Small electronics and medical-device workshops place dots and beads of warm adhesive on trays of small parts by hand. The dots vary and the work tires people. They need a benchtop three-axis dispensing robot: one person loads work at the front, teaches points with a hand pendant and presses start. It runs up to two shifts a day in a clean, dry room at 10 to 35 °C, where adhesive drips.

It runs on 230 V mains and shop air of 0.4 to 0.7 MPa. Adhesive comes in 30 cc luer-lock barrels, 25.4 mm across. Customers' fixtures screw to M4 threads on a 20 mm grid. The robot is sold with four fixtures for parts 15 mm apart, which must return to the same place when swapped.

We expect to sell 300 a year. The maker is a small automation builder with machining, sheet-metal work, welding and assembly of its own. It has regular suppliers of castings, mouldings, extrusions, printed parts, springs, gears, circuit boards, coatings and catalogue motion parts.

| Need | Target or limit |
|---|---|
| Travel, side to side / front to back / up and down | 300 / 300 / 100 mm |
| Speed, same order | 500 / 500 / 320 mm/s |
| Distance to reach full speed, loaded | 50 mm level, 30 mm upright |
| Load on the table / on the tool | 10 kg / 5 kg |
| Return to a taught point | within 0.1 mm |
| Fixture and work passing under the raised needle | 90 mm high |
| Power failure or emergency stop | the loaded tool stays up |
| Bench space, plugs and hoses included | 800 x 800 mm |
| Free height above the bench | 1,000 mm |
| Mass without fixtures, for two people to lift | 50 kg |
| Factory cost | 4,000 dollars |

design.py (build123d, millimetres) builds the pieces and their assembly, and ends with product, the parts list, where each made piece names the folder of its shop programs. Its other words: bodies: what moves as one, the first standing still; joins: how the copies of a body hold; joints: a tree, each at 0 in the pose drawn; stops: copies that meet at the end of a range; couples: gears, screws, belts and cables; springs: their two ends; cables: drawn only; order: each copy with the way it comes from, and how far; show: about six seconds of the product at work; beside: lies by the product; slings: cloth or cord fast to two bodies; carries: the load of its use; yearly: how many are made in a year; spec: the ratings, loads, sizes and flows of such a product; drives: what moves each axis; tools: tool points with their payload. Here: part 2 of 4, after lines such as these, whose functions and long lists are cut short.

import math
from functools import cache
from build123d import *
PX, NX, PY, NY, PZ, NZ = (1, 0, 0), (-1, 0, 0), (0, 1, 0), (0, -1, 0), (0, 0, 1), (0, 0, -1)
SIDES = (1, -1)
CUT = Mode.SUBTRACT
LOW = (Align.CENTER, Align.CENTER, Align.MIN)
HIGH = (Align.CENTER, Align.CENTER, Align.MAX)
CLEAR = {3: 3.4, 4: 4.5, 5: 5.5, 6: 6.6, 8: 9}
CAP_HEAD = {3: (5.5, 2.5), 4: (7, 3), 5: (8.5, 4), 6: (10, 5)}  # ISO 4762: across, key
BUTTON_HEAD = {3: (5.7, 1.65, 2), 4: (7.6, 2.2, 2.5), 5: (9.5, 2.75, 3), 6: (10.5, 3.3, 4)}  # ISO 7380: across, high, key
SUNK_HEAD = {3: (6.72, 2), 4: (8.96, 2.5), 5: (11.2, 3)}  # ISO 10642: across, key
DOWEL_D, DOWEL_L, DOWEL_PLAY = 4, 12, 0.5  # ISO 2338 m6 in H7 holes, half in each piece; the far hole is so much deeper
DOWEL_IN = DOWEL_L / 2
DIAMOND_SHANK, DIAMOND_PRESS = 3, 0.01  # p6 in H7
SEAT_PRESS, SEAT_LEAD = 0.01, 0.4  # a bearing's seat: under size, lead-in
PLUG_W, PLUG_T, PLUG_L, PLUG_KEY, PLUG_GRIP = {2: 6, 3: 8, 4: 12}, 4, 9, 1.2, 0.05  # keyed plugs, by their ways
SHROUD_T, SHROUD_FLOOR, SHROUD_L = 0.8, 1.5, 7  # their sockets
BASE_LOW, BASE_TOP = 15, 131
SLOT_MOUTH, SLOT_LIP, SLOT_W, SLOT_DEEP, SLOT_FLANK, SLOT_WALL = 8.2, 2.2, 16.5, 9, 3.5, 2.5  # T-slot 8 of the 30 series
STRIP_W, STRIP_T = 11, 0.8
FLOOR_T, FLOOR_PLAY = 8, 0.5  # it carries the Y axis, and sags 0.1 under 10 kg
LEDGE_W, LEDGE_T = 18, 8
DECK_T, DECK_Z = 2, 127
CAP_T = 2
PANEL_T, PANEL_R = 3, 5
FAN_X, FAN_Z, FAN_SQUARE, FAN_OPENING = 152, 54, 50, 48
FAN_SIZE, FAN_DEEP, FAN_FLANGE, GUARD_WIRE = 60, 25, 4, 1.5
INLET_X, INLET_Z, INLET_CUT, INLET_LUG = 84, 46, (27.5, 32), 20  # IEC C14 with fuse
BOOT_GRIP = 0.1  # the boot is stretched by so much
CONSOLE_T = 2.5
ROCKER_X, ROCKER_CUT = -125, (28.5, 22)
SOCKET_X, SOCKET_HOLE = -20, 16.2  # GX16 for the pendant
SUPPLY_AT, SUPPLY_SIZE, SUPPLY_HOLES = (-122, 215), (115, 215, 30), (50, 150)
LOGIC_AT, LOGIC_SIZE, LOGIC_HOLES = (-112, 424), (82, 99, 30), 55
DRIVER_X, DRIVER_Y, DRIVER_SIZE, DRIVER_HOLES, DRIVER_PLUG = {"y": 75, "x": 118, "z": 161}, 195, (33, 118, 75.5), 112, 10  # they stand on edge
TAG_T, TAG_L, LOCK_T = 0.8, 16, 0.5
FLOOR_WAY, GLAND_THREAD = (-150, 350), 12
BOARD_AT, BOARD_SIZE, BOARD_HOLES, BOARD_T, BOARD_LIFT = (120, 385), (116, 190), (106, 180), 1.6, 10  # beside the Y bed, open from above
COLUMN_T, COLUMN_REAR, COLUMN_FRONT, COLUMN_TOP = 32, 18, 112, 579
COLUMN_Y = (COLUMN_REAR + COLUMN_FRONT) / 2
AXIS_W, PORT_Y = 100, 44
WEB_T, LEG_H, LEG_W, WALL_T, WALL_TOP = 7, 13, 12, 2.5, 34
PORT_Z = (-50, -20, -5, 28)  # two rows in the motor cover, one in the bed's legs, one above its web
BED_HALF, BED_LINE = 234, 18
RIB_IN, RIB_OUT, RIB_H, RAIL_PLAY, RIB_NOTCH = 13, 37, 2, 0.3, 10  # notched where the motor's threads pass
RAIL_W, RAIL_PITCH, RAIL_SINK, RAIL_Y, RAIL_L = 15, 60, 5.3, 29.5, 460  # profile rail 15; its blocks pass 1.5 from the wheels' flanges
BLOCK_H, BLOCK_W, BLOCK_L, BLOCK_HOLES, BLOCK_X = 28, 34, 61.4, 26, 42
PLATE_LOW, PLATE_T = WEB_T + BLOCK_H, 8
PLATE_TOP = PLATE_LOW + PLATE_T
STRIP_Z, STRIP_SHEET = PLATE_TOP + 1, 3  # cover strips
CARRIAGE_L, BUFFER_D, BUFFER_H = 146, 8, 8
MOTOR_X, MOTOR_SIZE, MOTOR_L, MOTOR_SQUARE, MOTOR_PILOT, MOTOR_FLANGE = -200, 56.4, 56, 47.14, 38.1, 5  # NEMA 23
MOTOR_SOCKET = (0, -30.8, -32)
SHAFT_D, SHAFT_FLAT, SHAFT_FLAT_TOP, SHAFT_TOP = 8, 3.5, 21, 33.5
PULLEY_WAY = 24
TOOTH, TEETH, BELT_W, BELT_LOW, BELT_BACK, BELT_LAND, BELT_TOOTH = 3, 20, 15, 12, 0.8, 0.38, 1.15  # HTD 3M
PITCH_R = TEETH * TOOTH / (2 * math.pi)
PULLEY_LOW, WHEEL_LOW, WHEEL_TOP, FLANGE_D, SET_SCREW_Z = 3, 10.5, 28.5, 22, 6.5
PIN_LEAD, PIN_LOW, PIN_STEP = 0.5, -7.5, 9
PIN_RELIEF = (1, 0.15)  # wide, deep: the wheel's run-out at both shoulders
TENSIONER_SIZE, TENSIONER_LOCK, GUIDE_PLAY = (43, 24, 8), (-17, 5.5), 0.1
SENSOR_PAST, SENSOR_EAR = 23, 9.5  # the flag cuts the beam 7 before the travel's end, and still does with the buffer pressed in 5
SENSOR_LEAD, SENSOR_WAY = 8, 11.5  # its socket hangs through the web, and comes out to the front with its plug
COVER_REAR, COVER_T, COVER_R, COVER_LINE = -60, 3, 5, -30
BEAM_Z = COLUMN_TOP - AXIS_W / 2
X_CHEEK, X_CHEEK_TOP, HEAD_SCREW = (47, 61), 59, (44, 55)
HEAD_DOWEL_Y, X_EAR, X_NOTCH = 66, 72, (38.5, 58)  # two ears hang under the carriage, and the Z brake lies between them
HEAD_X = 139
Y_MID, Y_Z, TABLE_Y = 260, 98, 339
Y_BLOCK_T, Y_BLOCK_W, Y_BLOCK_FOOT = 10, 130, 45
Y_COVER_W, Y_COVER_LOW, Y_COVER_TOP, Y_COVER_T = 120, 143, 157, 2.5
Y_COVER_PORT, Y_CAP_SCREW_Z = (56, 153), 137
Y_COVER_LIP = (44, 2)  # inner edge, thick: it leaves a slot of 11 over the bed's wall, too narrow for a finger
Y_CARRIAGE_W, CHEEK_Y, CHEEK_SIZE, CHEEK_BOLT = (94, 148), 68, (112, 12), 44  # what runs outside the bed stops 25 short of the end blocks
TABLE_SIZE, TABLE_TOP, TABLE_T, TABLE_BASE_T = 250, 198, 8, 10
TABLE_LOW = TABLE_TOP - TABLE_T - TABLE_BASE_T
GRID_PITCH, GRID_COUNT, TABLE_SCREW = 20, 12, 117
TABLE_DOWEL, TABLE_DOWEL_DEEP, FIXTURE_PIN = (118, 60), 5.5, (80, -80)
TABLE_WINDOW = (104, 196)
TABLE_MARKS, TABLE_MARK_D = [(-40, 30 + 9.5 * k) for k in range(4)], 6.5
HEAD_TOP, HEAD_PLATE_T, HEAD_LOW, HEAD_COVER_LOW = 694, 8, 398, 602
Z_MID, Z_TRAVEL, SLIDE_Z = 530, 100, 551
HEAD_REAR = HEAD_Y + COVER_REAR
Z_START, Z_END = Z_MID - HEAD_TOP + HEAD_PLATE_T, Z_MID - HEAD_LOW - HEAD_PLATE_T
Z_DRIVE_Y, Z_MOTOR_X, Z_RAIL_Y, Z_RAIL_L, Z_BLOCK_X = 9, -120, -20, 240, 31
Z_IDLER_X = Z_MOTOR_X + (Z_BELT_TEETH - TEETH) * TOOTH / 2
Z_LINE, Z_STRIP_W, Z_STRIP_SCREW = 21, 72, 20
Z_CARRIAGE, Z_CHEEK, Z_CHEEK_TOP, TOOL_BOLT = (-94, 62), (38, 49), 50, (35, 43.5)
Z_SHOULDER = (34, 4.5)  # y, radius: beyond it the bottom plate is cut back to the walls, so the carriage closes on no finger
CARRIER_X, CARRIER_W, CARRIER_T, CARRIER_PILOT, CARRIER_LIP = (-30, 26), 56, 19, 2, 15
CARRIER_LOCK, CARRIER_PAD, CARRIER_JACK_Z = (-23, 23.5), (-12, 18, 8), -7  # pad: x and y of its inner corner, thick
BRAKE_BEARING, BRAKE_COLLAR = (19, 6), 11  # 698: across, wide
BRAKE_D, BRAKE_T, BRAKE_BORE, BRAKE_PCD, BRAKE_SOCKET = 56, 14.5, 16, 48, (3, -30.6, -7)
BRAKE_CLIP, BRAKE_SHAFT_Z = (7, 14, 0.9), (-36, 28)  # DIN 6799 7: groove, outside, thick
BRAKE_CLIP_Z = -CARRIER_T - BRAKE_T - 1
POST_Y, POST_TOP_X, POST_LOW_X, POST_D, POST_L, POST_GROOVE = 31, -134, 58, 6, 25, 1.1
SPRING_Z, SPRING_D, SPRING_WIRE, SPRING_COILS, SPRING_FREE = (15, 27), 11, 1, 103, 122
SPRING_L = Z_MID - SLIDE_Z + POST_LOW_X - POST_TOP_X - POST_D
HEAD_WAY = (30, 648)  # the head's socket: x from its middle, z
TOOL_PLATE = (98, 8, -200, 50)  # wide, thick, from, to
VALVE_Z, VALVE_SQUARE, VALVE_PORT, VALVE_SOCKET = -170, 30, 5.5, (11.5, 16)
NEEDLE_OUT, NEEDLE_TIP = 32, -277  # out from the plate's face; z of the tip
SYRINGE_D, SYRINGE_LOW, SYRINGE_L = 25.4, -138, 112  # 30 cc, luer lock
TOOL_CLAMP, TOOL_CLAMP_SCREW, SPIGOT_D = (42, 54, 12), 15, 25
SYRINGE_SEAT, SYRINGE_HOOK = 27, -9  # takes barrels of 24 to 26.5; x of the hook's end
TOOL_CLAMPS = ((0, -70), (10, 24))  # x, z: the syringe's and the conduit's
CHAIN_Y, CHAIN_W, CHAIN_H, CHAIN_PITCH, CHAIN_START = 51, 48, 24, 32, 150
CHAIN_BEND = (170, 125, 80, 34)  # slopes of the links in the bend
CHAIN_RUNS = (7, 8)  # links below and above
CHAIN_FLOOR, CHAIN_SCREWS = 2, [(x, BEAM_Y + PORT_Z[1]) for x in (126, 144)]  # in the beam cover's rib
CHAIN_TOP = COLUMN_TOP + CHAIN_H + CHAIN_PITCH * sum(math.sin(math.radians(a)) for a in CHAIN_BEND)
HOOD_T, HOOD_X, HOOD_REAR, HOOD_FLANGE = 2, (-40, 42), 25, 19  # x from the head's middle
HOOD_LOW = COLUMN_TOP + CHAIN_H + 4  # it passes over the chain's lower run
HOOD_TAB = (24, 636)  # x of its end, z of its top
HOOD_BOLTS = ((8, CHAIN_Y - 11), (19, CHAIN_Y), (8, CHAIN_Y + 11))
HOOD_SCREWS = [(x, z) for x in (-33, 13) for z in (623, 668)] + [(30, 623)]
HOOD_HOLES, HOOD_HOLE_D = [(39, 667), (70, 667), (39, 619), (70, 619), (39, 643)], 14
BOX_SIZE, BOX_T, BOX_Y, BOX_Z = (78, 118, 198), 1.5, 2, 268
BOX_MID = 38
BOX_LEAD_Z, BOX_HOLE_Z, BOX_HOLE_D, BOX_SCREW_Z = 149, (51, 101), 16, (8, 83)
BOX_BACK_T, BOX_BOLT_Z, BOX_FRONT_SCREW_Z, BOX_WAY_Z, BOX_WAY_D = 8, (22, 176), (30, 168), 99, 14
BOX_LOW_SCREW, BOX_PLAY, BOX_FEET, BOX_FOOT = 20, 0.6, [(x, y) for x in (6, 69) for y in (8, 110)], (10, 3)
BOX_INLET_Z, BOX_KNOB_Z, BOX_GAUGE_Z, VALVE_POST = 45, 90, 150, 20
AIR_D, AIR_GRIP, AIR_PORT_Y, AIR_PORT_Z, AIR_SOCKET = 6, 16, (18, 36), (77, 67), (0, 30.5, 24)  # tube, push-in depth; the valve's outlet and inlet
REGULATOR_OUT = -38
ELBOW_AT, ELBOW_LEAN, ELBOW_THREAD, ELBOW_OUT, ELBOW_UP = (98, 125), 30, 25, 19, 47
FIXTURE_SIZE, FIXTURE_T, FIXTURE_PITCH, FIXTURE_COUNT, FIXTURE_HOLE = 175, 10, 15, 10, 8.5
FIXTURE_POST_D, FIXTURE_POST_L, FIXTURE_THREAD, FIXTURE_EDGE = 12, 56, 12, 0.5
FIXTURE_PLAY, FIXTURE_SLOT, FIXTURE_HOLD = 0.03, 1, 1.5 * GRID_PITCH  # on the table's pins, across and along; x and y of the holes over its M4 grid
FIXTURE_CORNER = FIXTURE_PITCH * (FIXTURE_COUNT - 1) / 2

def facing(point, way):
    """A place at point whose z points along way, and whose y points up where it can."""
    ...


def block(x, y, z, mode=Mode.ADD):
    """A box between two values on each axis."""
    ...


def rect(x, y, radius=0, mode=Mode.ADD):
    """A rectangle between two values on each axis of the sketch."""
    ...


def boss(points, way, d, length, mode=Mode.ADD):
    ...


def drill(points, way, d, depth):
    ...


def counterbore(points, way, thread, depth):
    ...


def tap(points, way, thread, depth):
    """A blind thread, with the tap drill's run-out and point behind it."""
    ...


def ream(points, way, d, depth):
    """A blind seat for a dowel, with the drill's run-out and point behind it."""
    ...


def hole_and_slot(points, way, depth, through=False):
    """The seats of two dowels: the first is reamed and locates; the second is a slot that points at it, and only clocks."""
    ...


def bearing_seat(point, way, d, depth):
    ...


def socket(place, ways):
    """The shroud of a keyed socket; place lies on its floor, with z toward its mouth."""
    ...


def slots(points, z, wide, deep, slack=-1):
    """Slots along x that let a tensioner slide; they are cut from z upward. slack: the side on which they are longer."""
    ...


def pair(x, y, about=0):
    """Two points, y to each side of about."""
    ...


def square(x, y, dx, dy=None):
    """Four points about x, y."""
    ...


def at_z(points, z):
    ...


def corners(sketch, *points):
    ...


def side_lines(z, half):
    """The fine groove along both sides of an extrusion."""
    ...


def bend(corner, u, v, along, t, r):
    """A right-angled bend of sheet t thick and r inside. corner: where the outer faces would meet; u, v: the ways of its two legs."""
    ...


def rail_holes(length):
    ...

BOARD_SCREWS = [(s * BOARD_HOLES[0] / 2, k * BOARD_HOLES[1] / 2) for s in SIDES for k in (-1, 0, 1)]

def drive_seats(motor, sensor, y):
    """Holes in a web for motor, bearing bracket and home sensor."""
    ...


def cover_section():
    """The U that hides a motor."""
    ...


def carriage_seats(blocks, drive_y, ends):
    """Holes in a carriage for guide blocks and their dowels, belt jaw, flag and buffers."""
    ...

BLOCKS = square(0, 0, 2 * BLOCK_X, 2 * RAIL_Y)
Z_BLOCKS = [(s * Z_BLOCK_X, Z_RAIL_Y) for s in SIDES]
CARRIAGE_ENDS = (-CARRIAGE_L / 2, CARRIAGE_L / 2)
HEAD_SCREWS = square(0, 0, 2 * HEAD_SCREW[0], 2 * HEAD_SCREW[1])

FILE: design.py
def y_cover_section():
    half = Y_COVER_W / 2
    with BuildSketch() as section:
        rect((-half, half), (Y_COVER_LOW, Y_COVER_TOP))
        fillet(corners(section, (half, Y_COVER_TOP), (-half, Y_COVER_TOP)), 1.5)
        rect((Y_COVER_T - half, half - Y_COVER_T), (Y_COVER_LOW + Y_COVER_LIP[1], Y_COVER_TOP - Y_COVER_T), mode=CUT)
        rect((-Y_COVER_LIP[0], Y_COVER_LIP[0]), (Y_COVER_LOW, Y_COVER_LOW + Y_COVER_LIP[1]), mode=CUT)
        with Locations(*[(s * Y_COVER_PORT[0], Y_COVER_PORT[1]) for s in SIDES]):
            Circle(3.5)
    return section.sketch


Y_COVER_HALF = BED_HALF + Y_BLOCK_T


def make_y_cover():
    with BuildPart() as cover:
        extrude(Plane.YZ * y_cover_section(), amount=Y_COVER_HALF, both=True)
        for s in SIDES:
            tap([(s * Y_COVER_HALF, j * Y_COVER_PORT[0], Y_COVER_PORT[1]) for j in SIDES], (-s, 0, 0), 3, 8)
    return cover.part


def make_y_end_cap():
    with BuildPart() as cap:
        with BuildSketch():
            rect((-Y_COVER_W / 2, Y_COVER_W / 2), (DECK_Z + DECK_T + 0.5, Y_COVER_TOP), 1.5)
        extrude(amount=CAP_T)
        drill([(s * PORT_Y, Y_CAP_SCREW_Z, 0) for s in SIDES], PZ, CLEAR[4], CAP_T)
        drill([(s * Y_COVER_PORT[0], Y_COVER_PORT[1], 0) for s in SIDES], PZ, CLEAR[3], CAP_T)
    return cap.part


CHEEK_BOLTS = square(0, 0, 2 * CHEEK_BOLT, 2 * CHEEK_Y)
CHEEK_H = TABLE_LOW - Y_Z - PLATE_TOP
TABLE_SCREWS = [(x, s * TABLE_SCREW) for x in (-TABLE_SCREW, 0, TABLE_SCREW) for s in SIDES]
TABLE_DOWELS = [(s * TABLE_DOWEL[0], s * TABLE_DOWEL[1]) for s in SIDES]
CHEEK_DOWELS = [(s * CHEEK_Y, 0) for s in SIDES]
FIXTURE_PINS = [(s * FIXTURE_PIN[0], s * FIXTURE_PIN[1]) for s in SIDES]


def make_y_carriage():
    with BuildPart() as carriage:
        with BuildSketch(Plane.XY.offset(PLATE_LOW)) as outline:
            RectangleRounded(CARRIAGE_L, Y_CARRIAGE_W[0], 3)
            RectangleRounded(CHEEK_SIZE[0], Y_CARRIAGE_W[1], 3)
            fillet(corners(outline, *square(0, 0, CHEEK_SIZE[0], Y_CARRIAGE_W[0])), 7)
        extrude(amount=PLATE_T)
        carriage_seats(BLOCKS, 0, CARRIAGE_ENDS)
        drill(at_z(CHEEK_BOLTS, PLATE_TOP), NZ, 5, PLATE_T)
        drill(at_z(pair(0, CHEEK_Y), PLATE_TOP), NZ, DOWEL_D, PLATE_T)
    return carriage.part


def make_table_cheek():
    with BuildPart() as cheek:
        Box(*CHEEK_SIZE, CHEEK_H, align=LOW)
        drill([(s * CHEEK_BOLT, 0, 0) for s in SIDES], PZ, CLEAR[5], CHEEK_H)
        ream([(0, 0, 0)], PZ, DOWEL_D, DOWEL_IN + DOWEL_PLAY)
        ream([(0, 0, CHEEK_H)], NZ, DOWEL_D, DOWEL_IN)
    return cheek.part


def make_table_base():
    with BuildPart() as base:
        with BuildSketch():
            RectangleRounded(TABLE_SIZE, TABLE_SIZE, 2)
            RectangleRounded(*TABLE_WINDOW, 12, mode=CUT)
        extrude(amount=TABLE_BASE_T)
        counterbore([(y, x, TABLE_BASE_T) for x, y in CHEEK_BOLTS], NZ, 5, TABLE_BASE_T)
        drill(at_z(TABLE_SCREWS, 0), PZ, 6, TABLE_BASE_T)
        ream(at_z(TABLE_DOWELS, TABLE_BASE_T), NZ, DOWEL_D, 7)
        hole_and_slot(at_z(CHEEK_DOWELS, 0), PZ, DOWEL_IN + DOWEL_PLAY)
    return base.part


def make_table_top():
    with BuildPart() as top:
        with BuildSketch():
            RectangleRounded(TABLE_SIZE, TABLE_SIZE, 2)
            with GridLocations(GRID_PITCH, GRID_PITCH, GRID_COUNT, GRID_COUNT):
                Circle(2, mode=CUT)  # M4
        extrude(amount=TABLE_T)
        drill(at_z(TABLE_SCREWS, 0), PZ, CLEAR[6], TABLE_T)
        hole_and_slot(at_z(TABLE_DOWELS, 0), PZ, TABLE_DOWEL_DEEP)
        drill(at_z(FIXTURE_PINS, 0), PZ, DOWEL_D, TABLE_T)  # for the pins that locate a fixture
        drill(at_z(TABLE_MARKS, 0), PZ, TABLE_MARK_D, TABLE_T)
    return top.part


# Z axis

def z_housing_section(seat=True):
    half, shoulder = AXIS_W / 2, Z_RAIL_Y - RAIL_W / 2
    with BuildSketch() as section:
        rect((-half, half), (0, WEB_T))
        for s in SIDES:
            rect((s * (half - LEG_W), s * half), (-LEG_H, WALL_TOP))
        rect((LEG_W - half, shoulder if seat else shoulder + RAIL_W), (0, WEB_T + RIB_H))
        fillet(corners(section, *square(0, (WALL_TOP - LEG_H) / 2, AXIS_W, WALL_TOP + LEG_H)), 1.5)
        side_lines(Z_LINE, half)
    return section.sketch


CARRIER_SCREWS = pair(Z_IDLER_X + CARRIER_LOCK[0], CARRIER_LOCK[1], Z_DRIVE_Y)
HOUSING_DOWELS = at_z(pair(Z_MID - BEAM_Z + HEAD_DOWEL_Y, HEAD_SCREW[0]), -LEG_H)


def make_z_housing():
    with BuildPart() as housing:
        extrude(Plane.YZ.offset(Z_START) * z_housing_section(), amount=Z_END - Z_START)
        drill([(x, Z_RAIL_Y, 0) for x in rail_holes(Z_RAIL_L)] + at_z([(POST_TOP_X, POST_Y), *CARRIER_SCREWS], 0), PZ, 4, WEB_T)
        drive_seats(Z_MOTOR_X, -Z_TRAVEL / 2 - SENSOR_PAST, Z_DRIVE_Y)
        slots([(Z_IDLER_X, Z_DRIVE_Y)], 0, PULLEY_WAY, WEB_T)
        tap([(Z_MID - BEAM_Z + y, x, -LEG_H) for x, y in HEAD_SCREWS], PZ, 5, 14)
        hole_and_slot(HOUSING_DOWELS, PZ, DOWEL_IN + DOWEL_PLAY)
        for x, way in ((Z_START, PX), (Z_END, NX)):
            tap([(x, s * PORT_Y, z) for s in SIDES for z in PORT_Z[2:]], way, 4, 11)
    return housing.part


def make_head_cover():
    with BuildPart() as cover:
        extrude(Plane.YZ.offset(Z_START) * cover_section(), amount=Z_MID - HEAD_COVER_LOW - Z_START)
        tap([(Z_START, s * PORT_Y, z) for s in SIDES for z in PORT_Z[:2]], PX, 4, 11)
        drill([(Z_MID - z, -x, COVER_REAR) for x, z in HOOD_SCREWS], PZ, 3, COVER_T)
        drill([(Z_MID - HEAD_WAY[1], -HEAD_WAY[0], COVER_REAR)], PZ, SOCKET_HOLE, COVER_T)
    return cover.part


def head_plate(rear, rows):
    """Closes an end of the head. It lies flat, x across, y toward the front; z = 0 bears on the housing."""
    half = AXIS_W / 2
    with BuildPart() as plate:
        with BuildSketch() as outline:
            rect((-half, half), (rear, STRIP_Z))
            chamfer(corners(outline, (half, STRIP_Z), (-half, STRIP_Z)), 7)
            fillet(corners(outline, (half, rear), (-half, rear)), COVER_R if len(rows) > 2 else 1.5)
        extrude(amount=HEAD_PLATE_T)
        counterbore([(s * PORT_Y, y, HEAD_PLATE_T) for s in SIDES for y in rows], NZ, 4, HEAD_PLATE_T)
        tap([(s * Z_STRIP_SCREW, STRIP_Z, HEAD_PLATE_T / 2) for s in SIDES], NY, 3, 8)
    return plate.part


def make_head_top_plate():
    return head_plate(COVER_REAR, PORT_Z)


def make_head_bottom_plate():
    with BuildPart() as plate:
        add(head_plate(-LEG_H, PORT_Z[2:]))
        with BuildSketch():
            for s in SIDES:
                rect((s * Z_SHOULDER[0], s * AXIS_W), (WALL_TOP, AXIS_W), Z_SHOULDER[1])
        extrude(amount=HEAD_PLATE_T, mode=CUT)
        counterbore([(Z_DRIVE_Y, CARRIER_JACK_Z, HEAD_PLATE_T)], NZ, 4, HEAD_PLATE_T)
    return plate.part


BRAKE_SCREWS = [(BRAKE_PCD / 2 * math.cos(a), BRAKE_PCD / 2 * math.sin(a)) for a in map(math.radians, (60, 180, 300))]


def make_brake_carrier():
    """The Z belt's tensioner. z = 0 lies on the back of the web, where its pilot slides in a slot; the brake closes the bore of its two bearings."""
    half, (pad_x, pad_y, pad_t) = CARRIER_W / 2, CARRIER_PAD
    with BuildPart() as carrier:
        with BuildSketch():
            rect(CARRIER_X, (-half, half), 2)
        extrude(amount=-CARRIER_T)
        boss([(0, 0, 0)], PZ, PULLEY_WAY - GUIDE_PLAY, CARRIER_PILOT)
        with BuildSketch(Plane.XY.offset(-pad_t)):
            for s in SIDES:
                rect((2 * CARRIER_X[0], pad_x), (s * pad_y, s * CARRIER_W), 4.5)
        extrude(amount=-CARRIER_T, mode=CUT)
        slots(pair(*CARRIER_LOCK), -pad_t, CLEAR[4], pad_t, slack=1)
        bearing_seat((0, 0, -CARRIER_T), PZ, BRAKE_BEARING[0], CARRIER_T)
        drill([(0, 0, 0)], PZ, CARRIER_LIP, CARRIER_PILOT)
        tap(at_z(BRAKE_SCREWS, -CARRIER_T), PZ, 3, 7)
        tap([(CARRIER_X[1], 0, CARRIER_JACK_Z)], NX, 4, 10)
    return carrier.part


BRAKE_FLATS = ((BRAKE_SHAFT_Z[0], -CARRIER_T - 0.5), (PULLEY_LOW + 1, BRAKE_SHAFT_Z[1]))


def make_brake_shaft():
    """The lower Z pulley sits on one flat, the brake's hub on the other; both ends are ground."""
    (low, top), (wide, deep), lead = BRAKE_SHAFT_Z, PIN_RELIEF, PIN_LEAD
    r, collar, clip, groove = SHAFT_D / 2, BRAKE_COLLAR / 2, BRAKE_CLIP[0] / 2, BRAKE_CLIP_Z + 1
    with BuildPart() as shaft:
        with BuildSketch(Plane.XZ):
            Polygon((0, low), (r - lead, low), (r, low + lead), (r, BRAKE_CLIP_Z), (clip, BRAKE_CLIP_Z), (clip, groove), (r, groove),
                    (r, -wide), (r - deep, -wide), (r - deep, 0), (collar, 0), (collar, PULLEY_LOW), (r - deep, PULLEY_LOW), (r - deep, PULLEY_LOW + wide),
                    (r, PULLEY_LOW + wide), (r, top - lead), (r - lead, top), (0, top), align=None)
        revolve(axis=Axis.Z)
        for span in BRAKE_FLATS:
            block((SHAFT_FLAT, r), (-r, r), span, CUT)
    return shaft.part


Z_STRIP_SCREWS = [(x, s * Z_STRIP_SCREW) for x in (Z_START - HEAD_PLATE_T / 2, Z_END + HEAD_PLATE_T / 2) for s in SIDES]
TOOL_BOLTS = square(0, 0, 2 * TOOL_BOLT[0], 2 * TOOL_BOLT[1])
TOOL_DOWELS = at_z(pair(0, TOOL_BOLT[1]), Z_CHEEK_TOP)


def make_z_cover():
    with BuildPart() as strip:
        with BuildSketch():
            rect((Z_START - HEAD_PLATE_T, Z_END + HEAD_PLATE_T), (-Z_STRIP_W / 2, Z_STRIP_W / 2), 2)
        extrude(amount=STRIP_SHEET)
        drill(at_z(Z_STRIP_SCREWS, 0), PZ, CLEAR[3], STRIP_SHEET)
    return strip.part


def make_z_carriage():
    with BuildPart() as carriage:
        with BuildSketch(Plane.XY.offset(PLATE_LOW)) as outline:
            rect((-TOOL_PLATE[3], Z_CARRIAGE[1]), (-Z_CHEEK[1], Z_CHEEK[1]), 2)
            rect(Z_CARRIAGE, (-Z_CHEEK[0], Z_CHEEK[0]), 2)
            fillet(corners(outline, *[(-TOOL_PLATE[3], s * Z_CHEEK[0]) for s in SIDES]), 7)
        extrude(amount=Z_CHEEK_TOP - PLATE_LOW)
        block(Z_CARRIAGE, (-Z_CHEEK[0], Z_CHEEK[0]), (PLATE_TOP, Z_CHEEK_TOP), CUT)
        block((Z_CARRIAGE[0], -TOOL_PLATE[3]), (-Z_CHEEK[1], Z_CHEEK[1]), (PLATE_TOP, Z_CHEEK_TOP), CUT)
        carriage_seats(Z_BLOCKS, Z_DRIVE_Y, Z_CARRIAGE)
        drill([(POST_LOW_X, POST_Y, PLATE_TOP)], NZ, 4, PLATE_T)
        drill(at_z(TOOL_BOLTS, Z_CHEEK_TOP), NZ, 5, Z_CHEEK_TOP - PLATE_LOW)
        ream(TOOL_DOWELS, NZ, DOWEL_D, DOWEL_IN)
    return carriage.part


def make_z_spring():
    """Extension spring of 0.1 N/mm, wound with 5 N; it works from 132 to 240 long, and its hooks reach 940 MPa, 43 % of the wire's strength.
    The pair takes 13 N at home and 33 N at the bottom off the motor; the brake holds the slide."""
    with BuildPart() as spring:
        with BuildSketch():
            Circle(SPRING_D / 2)
            Circle(SPRING_D / 2 - SPRING_WIRE, mode=CUT)
        extrude(amount=SPRING_L)
    return spring.part


# Tool

TOOL_CLAMP_SCREWS = [(x + s * TOOL_CLAMP_SCREW, z) for x, z in TOOL_CLAMPS for s in SIDES]
VALVE_SCREWS = square(0, VALVE_Z, VALVE_SQUARE)
PLATE_DOWELS = [(y, x, 0) for x, y, _ in TOOL_DOWELS]


def make_tool_plate():
    """Lies flat: y is up, z = 0 is its front face."""
    wide, thick, low, top = TOOL_PLATE
    with BuildPart() as plate:
        with BuildSketch() as outline:
            rect((-wide / 2, wide / 2), (low, top))
            chamfer(corners(outline, (wide / 2, low), (-wide / 2, low)), 25)
            fillet(outline.vertices(), 2)
        extrude(amount=thick)
        drill([(y, x, 0) for x, y in TOOL_BOLTS], PZ, CLEAR[5], thick)
        hole_and_slot(PLATE_DOWELS, PZ, thick, through=True)
        counterbore(at_z(TOOL_CLAMP_SCREWS, thick), NZ, 4, thick)
        drill(at_z(VALVE_SCREWS, 0), PZ, 4, thick)
    return plate.part


def make_tool_clamp():
    """Takes the conduit's spigot; a thumb screw locks it. y = 0 lies on the tool plate."""
    wide, deep, thick = TOOL_CLAMP
    with BuildPart() as clamp:
        with BuildSketch() as outline:
            rect((-wide / 2, wide / 2), (0, deep))
            chamfer(corners(outline, (wide / 2, deep), (-wide / 2, deep)), 10)
        extrude(amount=thick / 2, both=True)
        drill([(0, NEEDLE_OUT, -thick / 2)], PZ, SPIGOT_D + 0.1, thick)
        drill([(0, deep, 0)], NY, 4, deep - NEEDLE_OUT)
        tap([(s * TOOL_CLAMP_SCREW, 0, 0) for s in SIDES], PY, 4, 11)
    return clamp.part


def make_syringe_clamp():
    """A hook, open toward -x: the barrel goes in from the side, and a thumb screw presses it on the back of its seat. y = 0 lies on the tool plate."""
    (wide, deep, thick), back = TOOL_CLAMP, NEEDLE_OUT - SYRINGE_D / 2
    front = back + SYRINGE_SEAT
    with BuildPart() as clamp:
        with BuildSketch() as outline:
            rect((-wide / 2, wide / 2), (0, back))
            rect((SYRINGE_HOOK, wide / 2), (back, deep))
            chamfer(corners(outline, (wide / 2, deep)), 10)
            with Locations((-wide / 2, (back + front) / 2)):
                SlotCenterToCenter(wide, SYRINGE_SEAT, mode=CUT)
            fillet(corners(outline, (-wide / 2, back), (SYRINGE_HOOK, front), (SYRINGE_HOOK, deep)), 3)
        extrude(amount=thick / 2, both=True)
        drill([(0, deep, 0)], NY, 4, deep - NEEDLE_OUT)
        tap([(s * TOOL_CLAMP_SCREW, 0, 0) for s in SIDES], PY, 4, 11)
    return clamp.part


# Junction box and air boxes

def make_junction_box():
    """x counts from the head's middle; the chain's moving end is bolted under its top."""
    t, top, edge = HOOD_T, CHAIN_TOP + HOOD_T, 2 * HOOD_T
    (left, right), flange = HOOD_X, (HOOD_X[0], HOOD_FLANGE)
    with BuildPart() as hood:
        block((left, right - edge), (HOOD_REAR, HEAD_REAR - edge), (CHAIN_TOP, top))
        bend((right, HOOD_REAR, top), NX, NZ, (0, HEAD_REAR - edge - HOOD_REAR, 0), t, t)
        block((right - t, right), (HOOD_REAR, HEAD_REAR - edge), (HOOD_LOW, top - edge))
        bend((right, HEAD_REAR, HOOD_LOW), NX, NY, (0, 0, HOOD_TAB[1] - HOOD_LOW), t, t)
        block((HOOD_TAB[0], right - edge), (HEAD_REAR - t, HEAD_REAR), (HOOD_LOW, HOOD_TAB[1]))
        bend((left, HEAD_REAR, top), NY, NZ, (flange[1] - left, 0, 0), t, t)
        block(flange, (HEAD_REAR - t, HEAD_REAR), (HOOD_LOW, top - edge))
        drill(at_z(HOOD_BOLTS, top), NZ, CLEAR[3], t)
        drill([(right, y, z) for y, z in HOOD_HOLES], NX, HOOD_HOLE_D, t)
        drill([(x, HEAD_REAR, z) for x, z in HOOD_SCREWS], NY, CLEAR[3], t)
    return hood.part


def box_shell(side):
    """A pan, open toward the column; its rear and front walls close over the other two."""
    wide, deep, high = BOX_SIZE
    t, edge, gap = BOX_T, 2 * BOX_T, BOX_T + 0.2
    out, wall, inward, mid = side * wide, (0, side * (wide - edge)), (-side, 0, 0), side * BOX_MID
    with BuildPart() as shell:
        block((out, side * (wide - t)), (edge, deep - edge), (edge, high - edge))
        for y, way in ((0, PY), (deep, NY)):
            bend((out, y, edge), inward, way, (0, 0, high - 2 * edge), t, t)
            block(wall, (y, y + way[1] * t), (0, high))
        for z, way in ((0, PZ), (high, NZ)):
            bend((out, edge, z), inward, way, (0, deep - 2 * edge, 0), t, t)
            block(wall, (gap, deep - gap), (z, z + way[2] * t))
        drill([(mid, 0, z) for z in (*BOX_HOLE_Z, BOX_LEAD_Z)], PY, BOX_HOLE_D, t)
        drill([(mid, 0, z) for z in BOX_SCREW_Z], PY, CLEAR[4], t)
        for z, d in ((BOX_INLET_Z, 13), (BOX_KNOB_Z, 20.2), (BOX_GAUGE_Z, 13)):
            drill([(mid, deep, z)], NY, d, t)
        drill([(side * BOX_BACK_T / 2, deep, z) for z in BOX_FRONT_SCREW_Z], NY, CLEAR[3], t)
        drill([(side * BOX_BACK_T / 2, BOX_LOW_SCREW, 0)], PZ, CLEAR[3], t)
        if side < 0:
            drill([(out, *ELBOW_AT)], PX, ELBOW_THREAD + 0.2, t)
    return shell.part


@cache
def make_right_box_shell():
    return box_shell(1)


def make_left_box_shell():
    return box_shell(-1)


def make_box_back():
    """Lies flat: x is the box's y, y its z."""
    _, deep, high = BOX_SIZE
    mid = COLUMN_Y - BOX_Y
    with BuildPart() as back:
        with BuildSketch():
            rect((BOX_T + BOX_PLAY, deep - BOX_T), (BOX_T, high - BOX_T - BOX_PLAY), 2)
        extrude(amount=BOX_BACK_T)
        drill([(mid, z, 0) for z in BOX_BOLT_Z], PZ, CLEAR[5], BOX_BACK_T)
        drill([(mid, BOX_WAY_Z, 0)], PZ, BOX_WAY_D, BOX_BACK_T)
        tap([(deep - BOX_T, z, BOX_BACK_T / 2) for z in BOX_FRONT_SCREW_Z], NX, 3, 9)
        tap([(BOX_LOW_SCREW, BOX_T, BOX_BACK_T / 2)], PY, 3, 9)
    return back.part


def make_controller_board():
    with BuildPart() as board:
        with BuildSketch():
            Rectangle(*BOARD_SIZE)
            with Locations(*BOARD_SCREWS):
                Circle(1.6, mode=CUT)
        extrude(amount=BOARD_T)
    return board.part


# Fixtures

def make_fixture_plate():
    with BuildPart() as plate:
        with BuildSketch():
            RectangleRounded(FIXTURE_SIZE, FIXTURE_SIZE, 3)
        extrude(amount=FIXTURE_T)
        grid = GridLocations(FIXTURE_PITCH, FIXTURE_PITCH, FIXTURE_COUNT, FIXTURE_COUNT).local_locations
        nests = [(p.position.X, p.position.Y) for p in grid if min(abs(p.position.X), abs(p.position.Y)) < FIXTURE_CORNER]
        for points, d in ((nests, FIXTURE_HOLE), (square(0, 0, 2 * FIXTURE_CORNER), CLEAR[5])):
            with Locations(*at_z(points, FIXTURE_T)):
                CounterSinkHole(d / 2, SUNK_HEAD[5][0] / 2, FIXTURE_T, 90)
    return plate.part


def fixture_slot():
    with BuildSketch() as slot:
        with Locations(FIXTURE_PINS[1]):
            SlotCenterToCenter(FIXTURE_SLOT, DOWEL_D + FIXTURE_PLAY, rotation=math.degrees(math.atan2(*FIXTURE_PIN[::-1])))
    return slot.sketch


def make_fixture_base():
    """The lower plate. A hole and a slot drop on the table's two pins."""
    plate = make_fixture_plate()
    with BuildPart() as base:
        add(facing((0, 0, FIXTURE_T), NZ) * plate)
        ream(at_z(FIXTURE_PINS[:1], 0), PZ, DOWEL_D + FIXTURE_PLAY, DOWEL_IN + DOWEL_PLAY)
        extrude(fixture_slot(), amount=DOWEL_IN + DOWEL_PLAY, mode=CUT)
        drill([(s * FIXTURE_HOLD, s * FIXTURE_HOLD, 0) for s in SIDES], PZ, CLEAR[4], FIXTURE_T)
    return base.part


def make_fixture_post():
    with BuildPart() as post:
        Cylinder(FIXTURE_POST_D / 2, FIXTURE_POST_L, align=LOW)
        chamfer(post.edges().filter_by(GeomType.CIRCLE), FIXTURE_EDGE)
        tap([(0, 0, 0)], PZ, 5, FIXTURE_THREAD)
        tap([(0, 0, FIXTURE_POST_L)], NZ, 5, FIXTURE_THREAD)
    return post.part


# Bought parts, drawn by their outsides

def hex_socket(top, key, depth):
    with BuildSketch(Plane.XY.offset(top)) as socket:
        RegularPolygon(key / 2, 6, major_radius=False)
    extrude(socket.sketch, amount=-depth, mode=CUT)

def make_cap_screw(d, length):
    across, key = CAP_HEAD[d]
    with BuildPart() as screw:
        Cylinder(across / 2, d, align=LOW)
        chamfer(screw.edges().sort_by(Axis.Z)[-1], d / 10)
        Cylinder(d / 2, length, align=HIGH)
        hex_socket(d, key, 0.55 * d)
    return screw.part


def make_button_screw(d, length):
    across, high, key = BUTTON_HEAD[d]
    with BuildPart() as screw:
        with BuildSketch(Plane.XZ):
            with BuildLine():
                Polyline((0.62 * key, high), (0, high), (0, -length), (d / 2, -length), (d / 2, 0), (across / 2, 0), (across / 2, 0.15 * high))
                RadiusArc((across / 2, 0.15 * high), (0.62 * key, high), -0.55 * across)
            make_face()
        revolve(axis=Axis.Z)
        hex_socket(high, key, 0.6 * high)
    return screw.part


def make_sunk_screw(d, length):
    across, key = SUNK_HEAD[d]
    with BuildPart() as screw:
        Cone(d / 2, across / 2, (across - d) / 2, align=HIGH)
        Cylinder(d / 2, length, align=HIGH)
        hex_socket(0, key, 0.4 * d)
    return screw.part


def make_set_screw():
    with BuildPart() as screw:
        Cylinder(2, 4, align=HIGH)
        hex_socket(0, 2, 1.5)
    return screw.part


def make_thumb_screw():
    with BuildPart() as screw:
        Cylinder(2, 12, align=HIGH)
        Cylinder(4, 6, align=LOW)
        boss([(0, 0, 6)], PZ, 16, 3.5)
    return screw.part


def hexagon(flats, z, high):
    with BuildSketch(Plane.XY.offset(z)) as outline:
        RegularPolygon(flats / 2, 6, major_radius=False)
    extrude(outline.sketch, amount=high)


def make_nut(d, flats, high):
    with BuildPart() as nut:
        hexagon(flats, 0, high)
        drill([(0, 0, 0)], PZ, d, high)
    return nut.part


def make_ring(bore, outside, high):
    with BuildPart() as ring:
        Cylinder(outside / 2, high, align=LOW)
        drill([(0, 0, 0)], PZ, bore, high)
    return ring.part


def make_dowel():
    with BuildPart() as dowel:
        Cylinder(DOWEL_D / 2, DOWEL_L, align=LOW)
        chamfer(dowel.edges().filter_by(GeomType.CIRCLE), 0.4)
    return dowel.part


def make_diamond_pin():
    """Its head is relieved to two lands, at +x and -x: it clocks the Y axis, and leaves the distance to the round pin free."""
    with BuildPart() as pin:
        Cylinder((DIAMOND_SHANK + DIAMOND_PRESS) / 2, DOWEL_IN, align=LOW)
        boss([(0, 0, DOWEL_IN)], PZ, DOWEL_D, DOWEL_IN)
        chamfer(pin.edges().sort_by(Axis.Z)[-1], 0.4)
        with BuildSketch(Plane.XY.offset(DOWEL_IN)):
            Circle(DOWEL_D)
            Polygon((2.8, 0), (0, 1.8), (-2.8, 0), (0, -1.8), align=None, mode=CUT)
        extrude(amount=DOWEL_IN, mode=CUT)
    return pin.part


def make_e_clip(groove, outside, thick):
    with BuildPart() as clip:
        add(make_ring(groove, outside, thick))
        block((0, outside), (0.3 - groove / 2, groove / 2 - 0.3), (0, thick), CUT)
    return clip.part


def make_plug(ways, grip=PLUG_GRIP):
    with BuildPart() as plug:
        with BuildSketch() as outline:
            Rectangle(PLUG_W[ways], PLUG_T)
            chamfer(corners(outline, (PLUG_W[ways] / 2, PLUG_T / 2)), PLUG_KEY)
        extrude(amount=PLUG_L)
        block((-1, 1), (-PLUG_T / 2 - grip, 0), (1, 4))  # the friction lock's rib
    return plug.part


def make_board_post():
    with BuildPart() as post:
        hexagon(5.5, 0, BOARD_LIFT)
        Cylinder(1.5, 6, align=HIGH)
        drill([(0, 0, BOARD_LIFT)], NZ, 3, 6)
    return post.part


def make_slot_nut(thread, length):
    """z = 0 bears behind the slot's lips; x runs along the slot."""
    with BuildPart() as nut:
        Box(length, SLOT_W - 0.7, 4.5, align=HIGH)
        chamfer(nut.edges().filter_by(Axis.X).group_by(Axis.Z)[0], 2)
        Box(length, SLOT_MOUTH - 0.4, 1.5, align=LOW)
        drill([(0, 0, 1.5)], NZ, thread, 6)
    return nut.part


def make_slot_strip(length):
    """Its two barbed legs snap behind the slot's lips."""
    leg = SLOT_MOUTH / 2
    with BuildPart() as strip:
        with BuildSketch(Plane.YZ):
            Polygon((0, 0), (leg - 0.9, 0), (leg - 0.9, -4), (leg - 0.3, -4), (leg + 0.4, -SLOT_LIP), (leg, -SLOT_LIP), (leg, 0),
                    (STRIP_W / 2, 0), (STRIP_W / 2 - 0.5, STRIP_T), (0, STRIP_T), align=None)
            mirror(about=Plane.YZ)
        extrude(amount=length / 2, both=True)
    return strip.part


def make_foot():
    with BuildPart() as foot:
        Cone(12.6, 15, BASE_LOW, align=HIGH)
        Cylinder(4, FLOOR_T + LEDGE_T, align=LOW)
    return foot.part


def make_box_foot():
    with BuildPart() as foot:
        Cone(4.2, BOX_FOOT[0] / 2, BOX_FOOT[1], align=HIGH)
    return foot.part


def make_buffer():
    with BuildPart() as buffer:
        Cylinder(BUFFER_D / 2, BUFFER_H, align=LOW)
        fillet(buffer.edges().sort_by(Axis.Z)[-1], 1.5)
        Cylinder(1.5, 6, align=HIGH)
    return buffer.part


def rail_bar(length, play):
    w, waist, h = RAIL_W / 2 + play, 5.5 + play, RAIL_W
    with BuildPart() as bar:
        with BuildSketch(Plane.YZ):
            Polygon((0, -play), (w, -play), (w, 6.8), (waist, 8.7), (waist, 10.2), (w, 12), (w, h - 0.7 + play), (w - 0.7, h + play), (0, h + play), align=None)
            mirror(about=Plane.YZ)
        extrude(amount=length / 2, both=True)
    return bar.part


def make_rail(length):
    with BuildPart() as rail:
        add(rail_bar(length, 0))
        holes = [(x, 0, RAIL_W) for x in rail_holes(length)]
        drill(holes, NZ, CLEAR[4], RAIL_W)
        drill(holes, NZ, 7.5, RAIL_SINK)
    return rail.part


def make_guide_block():
    with BuildPart() as guide:
        block((-19.7, 19.7), (-BLOCK_W / 2, BLOCK_W / 2), (4.3, BLOCK_H))
        block((-BLOCK_L / 2, BLOCK_L / 2), (0.5 - BLOCK_W / 2, BLOCK_W / 2 - 0.5), (4.3, BLOCK_H - 1.2))  # end caps with wipers
        add(rail_bar(BLOCK_L, 0.05), mode=CUT)
        drill(at_z(square(0, 0, BLOCK_HOLES), BLOCK_H), NZ, 4, 5)
    return guide.part


MOTOR_PLUG = facing(MOTOR_SOCKET, NX) * Rot(0, 0, 90)
SENSOR_PLUG = facing((SENSOR_LEAD, 0, -SHROUD_FLOOR), NZ) * Rot(0, 0, 90)
BRAKE_PLUG = facing(BRAKE_SOCKET, NX) * Rot(0, 0, 90)
AIR_PLUG = facing(AIR_SOCKET, PY)
VALVE_PLUGS = [facing((s * VALVE_SOCKET[0], VALVE_SOCKET[1], 0), (s, 0, 0)) for s in SIDES]  # thermostat, heater


def make_motor():
    with BuildPart() as motor:
        Box(MOTOR_SIZE, MOTOR_SIZE, MOTOR_L, align=HIGH)
        chamfer(motor.edges().filter_by(Axis.Z), 4)
        with BuildSketch(Plane.XY.offset(-MOTOR_FLANGE)):  # room for the screws' heads
            with PolarLocations(MOTOR_SQUARE / math.sqrt(2) + 5, 4, 45):
                SlotCenterToCenter(10, 9.6)
        extrude(amount=-MOTOR_L, mode=CUT)
        Cylinder(MOTOR_PILOT / 2, 1.6, align=LOW)
        drill([(0, 0, 1.6)], NZ, 8.1, 21.6)
        drill(at_z(square(0, 0, MOTOR_SQUARE), 0), NZ, 5.1, MOTOR_FLANGE)
        socket(MOTOR_PLUG, 4)
    return motor.part


def make_motor_shaft():
    with BuildPart() as shaft:
        boss([(0, 0, -20)], PZ, SHAFT_D, SHAFT_TOP + 20)
        chamfer(shaft.edges().sort_by(Axis.Z)[-1], 0.5)
        block((SHAFT_FLAT, 5), (-5, 5), (PULLEY_LOW, SHAFT_FLAT_TOP), CUT)
        block((-5, 5), (SHAFT_FLAT, 5), (PULLEY_LOW, SHAFT_FLAT_TOP), CUT)
    return shaft.part


def make_brake_body():
    """z = 0 lies on the carrier. Springs close it on its own friction plate; the coil opens it."""
    with BuildPart() as body:
        Cylinder(BRAKE_D / 2, BRAKE_T, align=HIGH)
        drill([(0, 0, 0)], NZ, BRAKE_BORE, BRAKE_T)
        drill(at_z(BRAKE_SCREWS, 0), NZ, 3.2, BRAKE_T)
        socket(BRAKE_PLUG, 2)
    return body.part


def make_brake_hub():
    with BuildPart() as hub:
        Cylinder(BRAKE_COLLAR / 2, BRAKE_T, align=HIGH)
        boss([(0, 0, -1.5)], NZ, BRAKE_BORE - 0.2, BRAKE_T - 3)
        drill([(0, 0, 0)], NZ, SHAFT_D, BRAKE_T)
        block((SHAFT_FLAT, SHAFT_D / 2), (-3, 3), (-BRAKE_T, -1))
    return hub.part


def toothed_wheel():
    boss([(0, 0, WHEEL_LOW), (0, 0, WHEEL_TOP - 1)], PZ, FLANGE_D, 1)
    with BuildSketch(Plane.XY.offset(WHEEL_LOW + 1)) as rim:
        Circle(PITCH_R - BELT_LAND)
        with PolarLocations(PITCH_R - BELT_LAND, TEETH):
            Polygon((0.3, 1.2), (-1.28, 0.6), (-1.28, -0.6), (0.3, -1.2), align=None, mode=CUT)
    extrude(rim.sketch, amount=WHEEL_TOP - WHEEL_LOW - 2)


def make_pulley():
    with BuildPart() as pulley:
        toothed_wheel()
        boss([(0, 0, PULLEY_LOW)], PZ, 16, WHEEL_LOW - PULLEY_LOW)
        drill([(0, 0, 0)], PZ, 8, WHEEL_TOP)
        for way in (PX, PY):
            drill([(0, 0, SET_SCREW_Z)], way, 4, 8)
    return pulley.part


def make_idler():
    with BuildPart() as idler:
        toothed_wheel()
        drill([(0, 0, 0)], PZ, 9.6, WHEEL_TOP)
        drill([(0, 0, WHEEL_LOW), (0, 0, WHEEL_TOP - 5)], PZ, 11 - SEAT_PRESS, 5)  # for two 685 bearings
    return idler.part


def make_belt(teeth):
    """Round the pulley at the origin and the idler on +x."""
    span, half_turn = (teeth - TEETH) * TOOTH / 2, math.pi * PITCH_R

    def point(run, out):
        lap, run = divmod(run % (teeth * TOOTH), span + half_turn)
        angle = max(run - span, 0) / PITCH_R
        x, y = min(run, span) + (PITCH_R + out) * math.sin(angle), (PITCH_R + out) * math.cos(angle)
        return (span - x, -y) if lap else (x, y)

    tooth = ((-1.05, -BELT_LAND), (-0.55, -BELT_LAND - BELT_TOOTH), (0.55, -BELT_LAND - BELT_TOOTH), (1.05, -BELT_LAND))
    with BuildPart() as belt:
        with BuildSketch(Plane.XY.offset(BELT_LOW)):
            with Locations((span / 2, 0)):
                SlotCenterToCenter(span, 2 * (PITCH_R + BELT_BACK))
            Polygon(*[point(k * TOOTH + u, h) for k in range(teeth) for u, h in tooth][::-1], align=None, mode=CUT)
        extrude(amount=BELT_W)
    return belt.part


def make_home_sensor():
    with BuildPart() as sensor:
        with BuildSketch():
            RectangleRounded(6.4, 2 * SENSOR_EAR + 6, 2)
            rect((0, SENSOR_LEAD + 3), (-5, 5))
        extrude(amount=2)
        Box(6.4, 12.8, 13, align=LOW)
        block((-4, 4), (-2.5, 2.5), (4, 13), CUT)
        drill([(0, s * SENSOR_EAR, 0) for s in SIDES], PZ, 3.2, 2)
        socket(SENSOR_PLUG, 3)
    return sensor.part


def make_spring_post():
    """The springs' eyes lie in its two grooves."""
    with BuildPart() as post:
        Cylinder(POST_D / 2, POST_L, align=LOW)
        for z in SPRING_Z:
            with BuildSketch(Plane.XY.offset(z - WEB_T)):
                Circle(POST_D / 2)
                Circle(POST_D / 2 - POST_GROOVE, mode=CUT)
            extrude(amount=POST_GROOVE, both=True, mode=CUT)
        Cylinder(2, 6, align=HIGH)
        hex_socket(POST_L, 2.5, 2)
    return post.part


def chain_pins():
    """x, z of each pin, from the fixed end to the moving end."""
    pins = [(CHAIN_START, COLUMN_TOP + CHAIN_H / 2)]
    for slope in [180] * CHAIN_RUNS[0] + list(CHAIN_BEND) + [0] * CHAIN_RUNS[1]:
        x, z = pins[-1]
        pins.append((x + CHAIN_PITCH * math.cos(math.radians(slope)), z + CHAIN_PITCH * math.sin(math.radians(slope))))
    return pins


def make_cable_chain():
    pins, half, h = chain_pins(), CHAIN_W / 2, CHAIN_H / 2
    links = [Location(((x0 + x1) / 2, (z0 + z1) / 2), math.degrees(math.atan2(z1 - z0, x1 - x0))) for (x0, z0), (x1, z1) in zip(pins, pins[1:])]
    with BuildPart() as chain:
        with BuildSketch(Plane.XZ):
            with Locations(*links):
                rect((-15.4, 15.4), (h - CHAIN_FLOOR, h))
            with Locations(*links[1:-2]):
                rect((-9, 9), (-h, CHAIN_FLOOR - h))
        extrude(amount=half - 2, both=True)
        for s in SIDES:
            with BuildSketch(Plane.XZ.offset(s * (half - 2.5))):
                with Locations(*links):
                    Rectangle(CHAIN_PITCH, CHAIN_H)
                with Locations(*pins[CHAIN_RUNS[0]:-CHAIN_RUNS[1]]):
                    Circle(h)
            extrude(amount=1.5, both=True)
            boss([(x, s * (half - 1), z) for x, z in pins[1:-1]], (0, s, 0), CHAIN_H - 3, 1)
            drill([(x, s * half, z) for x, z in pins[1:-1]], (0, -s, 0), 7, 2)
        drill([(x, y - CHAIN_Y, COLUMN_TOP) for x, y in CHAIN_SCREWS], PZ, CLEAR[4], CHAIN_FLOOR)
        drill([(HEAD_X + x, y - CHAIN_Y, CHAIN_TOP) for x, y in HOOD_BOLTS], NZ, CLEAR[3], CHAIN_FLOOR)
    return chain.part


def make_fan_frame():
    with BuildPart() as frame:
        with BuildSketch(Plane.XY, Plane.XY.offset(FAN_DEEP - FAN_FLANGE)):
            RectangleRounded(FAN_SIZE, FAN_SIZE, 4.2)
        extrude(amount=FAN_FLANGE)
        Cylinder(29.8, FAN_DEEP, align=LOW)
        Cylinder(28.5, FAN_DEEP, align=LOW, mode=CUT)
        Cylinder(15.5, 3, align=LOW)
        with PolarLocations(22, 3, -90):
            Box(14, 3.8, 3, align=LOW)
        drill(at_z(square(0, 0, FAN_SQUARE), 0), PZ, 4.3, FAN_DEEP)
    return frame.part


def make_fan_rotor():
    with BuildPart() as rotor:
        boss([(0, 0, 3.4)], PZ, 31, 21)
        with PolarLocations(20.5, 7):
            with Locations((0, 0, 14)):
                Box(12, 19, 1, rotation=(50, 0, 0))
    return rotor.part


def make_fan_guard():
    with BuildPart() as guard:
        with BuildSketch():
            for radius in (26, 19, 12):
                Circle(radius)
                Circle(radius - GUARD_WIRE, mode=CUT)
            with PolarLocations(22.5, 4, 45):
                Rectangle(22, GUARD_WIRE)
            with GridLocations(FAN_SQUARE, FAN_SQUARE, 2, 2):
                Circle(3.8)
                Circle(2.25, mode=CUT)
        extrude(amount=GUARD_WIRE)
    return guard.part


C13_OUTLINE = ((-12, -3), (12, -3), (12, 8.2), (7.2, 13), (-7.2, 13), (-12, 8.2))


def make_mains_inlet():
    with BuildPart() as inlet:
        with BuildSketch() as flange:
            Polygon((-15.5, -18), (15.5, -18), (25.5, -3), (25.5, 3), (15.5, 18), (-15.5, 18), (-25.5, 3), (-25.5, -3), align=None)
            fillet(flange.vertices(), 2)
        extrude(amount=3)
        with BuildSketch():
            RectangleRounded(INLET_CUT[0] - 0.4, INLET_CUT[1] - 0.4, 2.3)
        extrude(amount=-24)
        with BuildSketch(Plane.XY.offset(3)):
            Polygon(*C13_OUTLINE, align=None)
        extrude(amount=-16.5, mode=CUT)
        block((-12, 12), (-14, -6), (2.5, 3), CUT)  # fuse drawer
        with Locations((-7, 3, -24), (7, 3, -24), (0, 7, -24)):
            Box(0.8, 4.8, 8, align=HIGH)
        with Locations(*[(s * INLET_LUG, 0, 3) for s in SIDES]):
            CounterSinkHole(CLEAR[3] / 2, SUNK_HEAD[3][0] / 2, 3, 90)
    return inlet.part


def make_inlet_boot():
    """Grips the inlet's body and covers its tabs."""
    wide, high = INLET_CUT[0] - 0.4, INLET_CUT[1] - 0.4
    with BuildPart() as boot:
        with BuildSketch(Plane.XY.offset(-PANEL_T - 1)):
            RectangleRounded(wide + 3, high + 3, 3.8)
        extrude(amount=-38)
        with BuildSketch(Plane.XY.offset(-PANEL_T - 1)):
            RectangleRounded(wide - BOOT_GRIP, high - BOOT_GRIP, 2.3)
        extrude(amount=-36.5, mode=CUT)
        drill([(0, 3, 0)], NZ, 19, 50)
    return boot.part


def make_cord_connector():
    with BuildPart() as plug:
        for z, wide, high in ((3, 31, 23), (20, 29, 21), (38, 15, 14)):
            with BuildSketch(Plane.XY.offset(z)):
                with Locations((0, 5)):
                    RectangleRounded(wide, high, 4)
        loft(ruled=True)
        with Locations((0, 5, 38)):
            Cone(6.5, 4.5, 18, align=LOW)
        with BuildSketch(Plane.XY.offset(3)):
            Polygon(*C13_OUTLINE, align=None)
            offset(amount=0.03, kind=Kind.INTERSECTION)
        extrude(amount=-16)
    return plug.part


def make_wall_plug():
    with BuildPart() as plug:
        Cylinder(18, 18, align=LOW)
        with Locations((0, 0, 18)):
            Cone(14, 6, 28, align=LOW)
        boss([(s * 9.5, 0, 0) for s in SIDES], NZ, 4.8, 19)
    return plug.part


def make_supply(size, holes, thread, deep, ends):
    """Its terminals face +y."""
    wide, long, high = size
    with BuildPart() as supply:
        block((-wide / 2, wide / 2), (-long / 2, long / 2 - 15), (0, high))
        Box(wide, long, 1.5, align=LOW)
        block((-ends * 4.75, ends * 4.75), (long / 2 - 15, long / 2 - 2), (0, 17))
        boss([((k - (ends - 1) / 2) * 9.5, long / 2 - 8, 17) for k in range(ends)], PZ, 6.5, 2.5)
        with Locations((0, -7.5, high)):
            with GridLocations(0, 10, 1, int(long / 10) - 3):
                Box(wide - 20, 4, 2, mode=CUT)
        drill(at_z(holes, 0), PZ, thread, deep)
    return supply.part


def make_motor_supply():
    return make_supply(SUPPLY_SIZE, square(0, 0, *SUPPLY_HOLES), 4, 4, 9)


def make_logic_supply():
    return make_supply(LOGIC_SIZE, [(0, s * LOGIC_HOLES / 2) for s in SIDES], 3, 3.5, 5)


def make_driver():
    """It stands on its edge, with the plugs on top: signals at +y, motor and supply at -y."""
    wide, long, high = DRIVER_SIZE
    with BuildPart() as driver:
        Box(wide, long, 3, align=LOW)
        Box(wide, long - 16, high, align=LOW)
        with Locations(*[(-wide / 2, 0, z) for z in range(10, int(high), 8)]):
            Box(12, long, 4, mode=CUT)
        for span in ((-46, -12), (20, 46)):
            block((-7.5, 7.5), span, (high, high + DRIVER_PLUG))
        drill([(0, s * DRIVER_HOLES / 2, 0) for s in SIDES], PZ, CLEAR[4], 3)
    return driver.part


def make_earth_tag():
    with BuildPart() as tag:
        with BuildSketch():
            Circle(4)
            rect((0, TAG_L), (-2.5, 2.5))
            Circle(2.15, mode=CUT)
        extrude(amount=TAG_T)
        block((TAG_L / 2, TAG_L), (-2.5, 2.5), (0, 5))
    return tag.part


def make_wire_clip():
    """The wires run along x."""
    with BuildPart() as clip:
        Box(14, 14, 2, align=LOW)
        Box(6, 9, 7, align=LOW)
        block((-3, 3), (-3.3, 3.3), (2, 5.8), CUT)
    return clip.part


def make_floor_gland():
    with BuildPart() as gland:
        Cylinder(GLAND_THREAD / 2, 8, align=HIGH)
        hexagon(15, 0, 3.5)
        Cylinder(GLAND_THREAD / 2, 22, align=LOW)
        boss([(0, 0, 5.5)], PZ, 16.8, 16.5)
        fillet(gland.edges().group_by(Axis.Z)[-1], 2.4)
        drill([(0, 0, -8)], PZ, 7, 30)
    return gland.part


def make_stop_body():
    with BuildPart() as body:
        Cylinder(14.75, 11, align=LOW)
        Cylinder(11, 13, align=HIGH)
        drill([(0, 0, 11)], NZ, 18.2, 6)
    return body.part


def make_stop_head():
    with BuildPart() as head:
        boss([(0, 0, 20)], PZ, 30, 19)
        fillet(head.edges().sort_by(Axis.Z)[-1], 9)
        boss([(0, 0, 10)], PZ, 18, 10)
    return head.part


def make_stop_contacts():
    with BuildPart() as contacts:
        block((-14.75, 14.75), (-14.75, 14.75), (-19, -13))
        for s in SIDES:
            block((-19, 19), (s * 0.15, s * 9.85), (-47, -19))
    return contacts.part


def make_button_body():
    with BuildPart() as body:
        Cone(11, 9.5, 2, align=LOW)
        Cylinder(9.5, 16, align=HIGH)
        Cylinder(8, 30, align=HIGH)
        drill([(0, 0, 2)], NZ, 14.6, 6)
        with Locations((-4.75, 0, -30), (4.75, 0, -30)):
            Box(0.5, 2.8, 7, align=HIGH)
    return body.part


def make_button_cap():
    with BuildPart() as cap:
        boss([(0, 0, -4)], PZ, 14.5, 6.3)
    return cap.part


def make_switch_housing():
    long, wide = ROCKER_CUT
    with BuildPart() as housing:
        Box(31, 25, 2.2, align=LOW)
        with BuildSketch():
            RectangleRounded(long - 0.1, wide - 0.1, 2)
        extrude(amount=-17)
        block((-12, 12), (-9, 9), (-2, 2.2), CUT)
        for s in SIDES:
            with BuildSketch(Plane.XZ):
                Polygon((s * (long / 2 - 1), -CONSOLE_T), (s * (long / 2 + 0.5), -CONSOLE_T), (s * (long / 2 - 1), -10), align=None)
            extrude(amount=4, both=True)
        with Locations(*at_z(square(5, 0, 10, 11), -17)):
            Box(0.8, 6.3, 9, align=HIGH)
    return housing.part


def make_switch_rocker():
    with BuildPart() as rocker:
        with BuildSketch(Plane.XZ):
            Polygon((-11.9, -2), (11.9, -2), (11.9, 2.8), (0, 3.4), (-11.9, 6), align=None)
        extrude(amount=8.9, both=True)
    return rocker.part


def make_round_socket():
    """GX16; its flange bears on the panel's back at z = 0."""
    with BuildPart() as socket:
        Cylinder(8, 11.5, align=LOW)
        Cylinder(9.5, 2.5, align=HIGH)
        Cylinder(8, 7.5, align=HIGH)
        drill([(0, 0, 11.5)], NZ, 13.2, 10.5)
    return socket.part


def make_round_plug():
    with BuildPart() as plug:
        boss([(0, 0, 1)], PZ, 13, 11)
        boss([(0, 0, 5.5)], PZ, 19, 10)
        with BuildSketch(Plane.XY.offset(5.5)):
            Circle(8)
            Circle(6.5, mode=CUT)
        extrude(amount=6, mode=CUT)
        with Locations((0, 0, 15.5)):
            Cone(8.5, 6, 16, align=LOW)
        boss([(0, 0, 31.5)], PZ, 14, 8.5)
    return plug.part


def make_grommet(hole, panel):
    with BuildPart() as grommet:
        Cylinder(hole / 2 + 2, 2, align=LOW)
        boss([(0, 0, -panel)], NZ, hole + 1.6, 2)
        Cylinder(hole / 2, panel, align=HIGH)
        drill([(0, 0, 2)], NZ, hole - 4, panel + 4)
    return grommet.part


def make_sleeve_grommet():
    with BuildPart() as grommet:
        add(make_grommet(BOX_HOLE_D, BOX_T))
        with Locations((0, 0, 2)):
            Cone(8, 5.8, 18, align=LOW)
        drill([(0, 0, 0)], PZ, 9.4, 20)
    return grommet.part


def make_bush(hole, panel):
    """Its slit skirt snaps behind the panel."""
    r = hole / 2
    with BuildPart() as bush:
        with BuildSketch(Plane.XZ):
            Polygon((r - 1, 1.5), (r - 1, -panel - 2.5), (r - 0.4, -panel - 2.5), (r + 0.4, -panel), (r - 0.1, -panel), (r - 0.1, 0), (r + 0.9, 0), (r + 0.9, 1.5), align=None)
        revolve(axis=Axis.Z)
        with PolarLocations(0, 2, angular_range=180):
            Box(2 * hole, 1, panel + 2.5, align=HIGH, mode=CUT)
    return bush.part


def make_regulator():
    """y = 0 bears on the inside of the box's front; z is the box's."""
    with BuildPart() as regulator:
        block((-15, 15), (-30, 0), (BOX_INLET_Z - 15, BOX_GAUGE_Z + 12))
        boss([(0, 0, BOX_KNOB_Z)], PY, 20, 10)
        boss([(0, 10, BOX_KNOB_Z)], PY, 19, 18)
        for y, z, way in ((14, BOX_INLET_Z, NY), (REGULATOR_OUT, BOX_GAUGE_Z, PY)):  # inlet, outlet
            boss([(0, y, z)], way, 11, AIR_GRIP)
            drill([(0, y, z)], way, AIR_D, AIR_GRIP)
            drill([(0, y, z)], way, 3, abs(y + 15))
        drill([(0, -15, BOX_INLET_Z - 2)], PZ, 3.5, BOX_GAUGE_Z - BOX_INLET_Z + 4)
        drill([(0, 0, BOX_GAUGE_Z)], NY, 9.7, 9)
    return regulator.part


def make_gauge():
    with BuildPart() as gauge:
        boss([(0, 0, BOX_T + 1)], PZ, 40, 22)
        drill([(0, 0, BOX_T + 23)], NZ, 36, 2)
        Cylinder(6, BOX_T + 1, align=LOW)
        Cylinder(4.85, 8, align=HIGH)  # G1/8
    return gauge.part


def make_air_valve():
    """y = 0 is the back of its sub-plate; z is the box's."""
    low, top = BOX_SCREW_Z
    with BuildPart() as valve:
        block((-11, 11), (0, 4), (low - 5, top + 5))
        block((-11, 11), (4, 29), (low + 10, top - 16))
        block((-5.5, 5.5), (29, AIR_PORT_Y[1]), (BOX_INLET_Z - 5, BOX_INLET_Z + 5))  # the inlet is an elbow
        for y, z in zip(AIR_PORT_Y, AIR_PORT_Z):
            boss([(0, y, z)], NZ, 11.5, z - BOX_INLET_Z + 6)
            drill([(0, y, z)], NZ, AIR_D, AIR_GRIP)
            drill([(0, y, z)], NZ, 3.5, z - BOX_INLET_Z + 2)
        drill([(0, AIR_PORT_Y[0], BOX_INLET_Z)], PY, 3, AIR_PORT_Y[1] - AIR_PORT_Y[0])
        socket(AIR_PLUG, 2)
        drill([(0, 0, z) for z in BOX_SCREW_Z], PY, CLEAR[4], 4)
    return valve.part
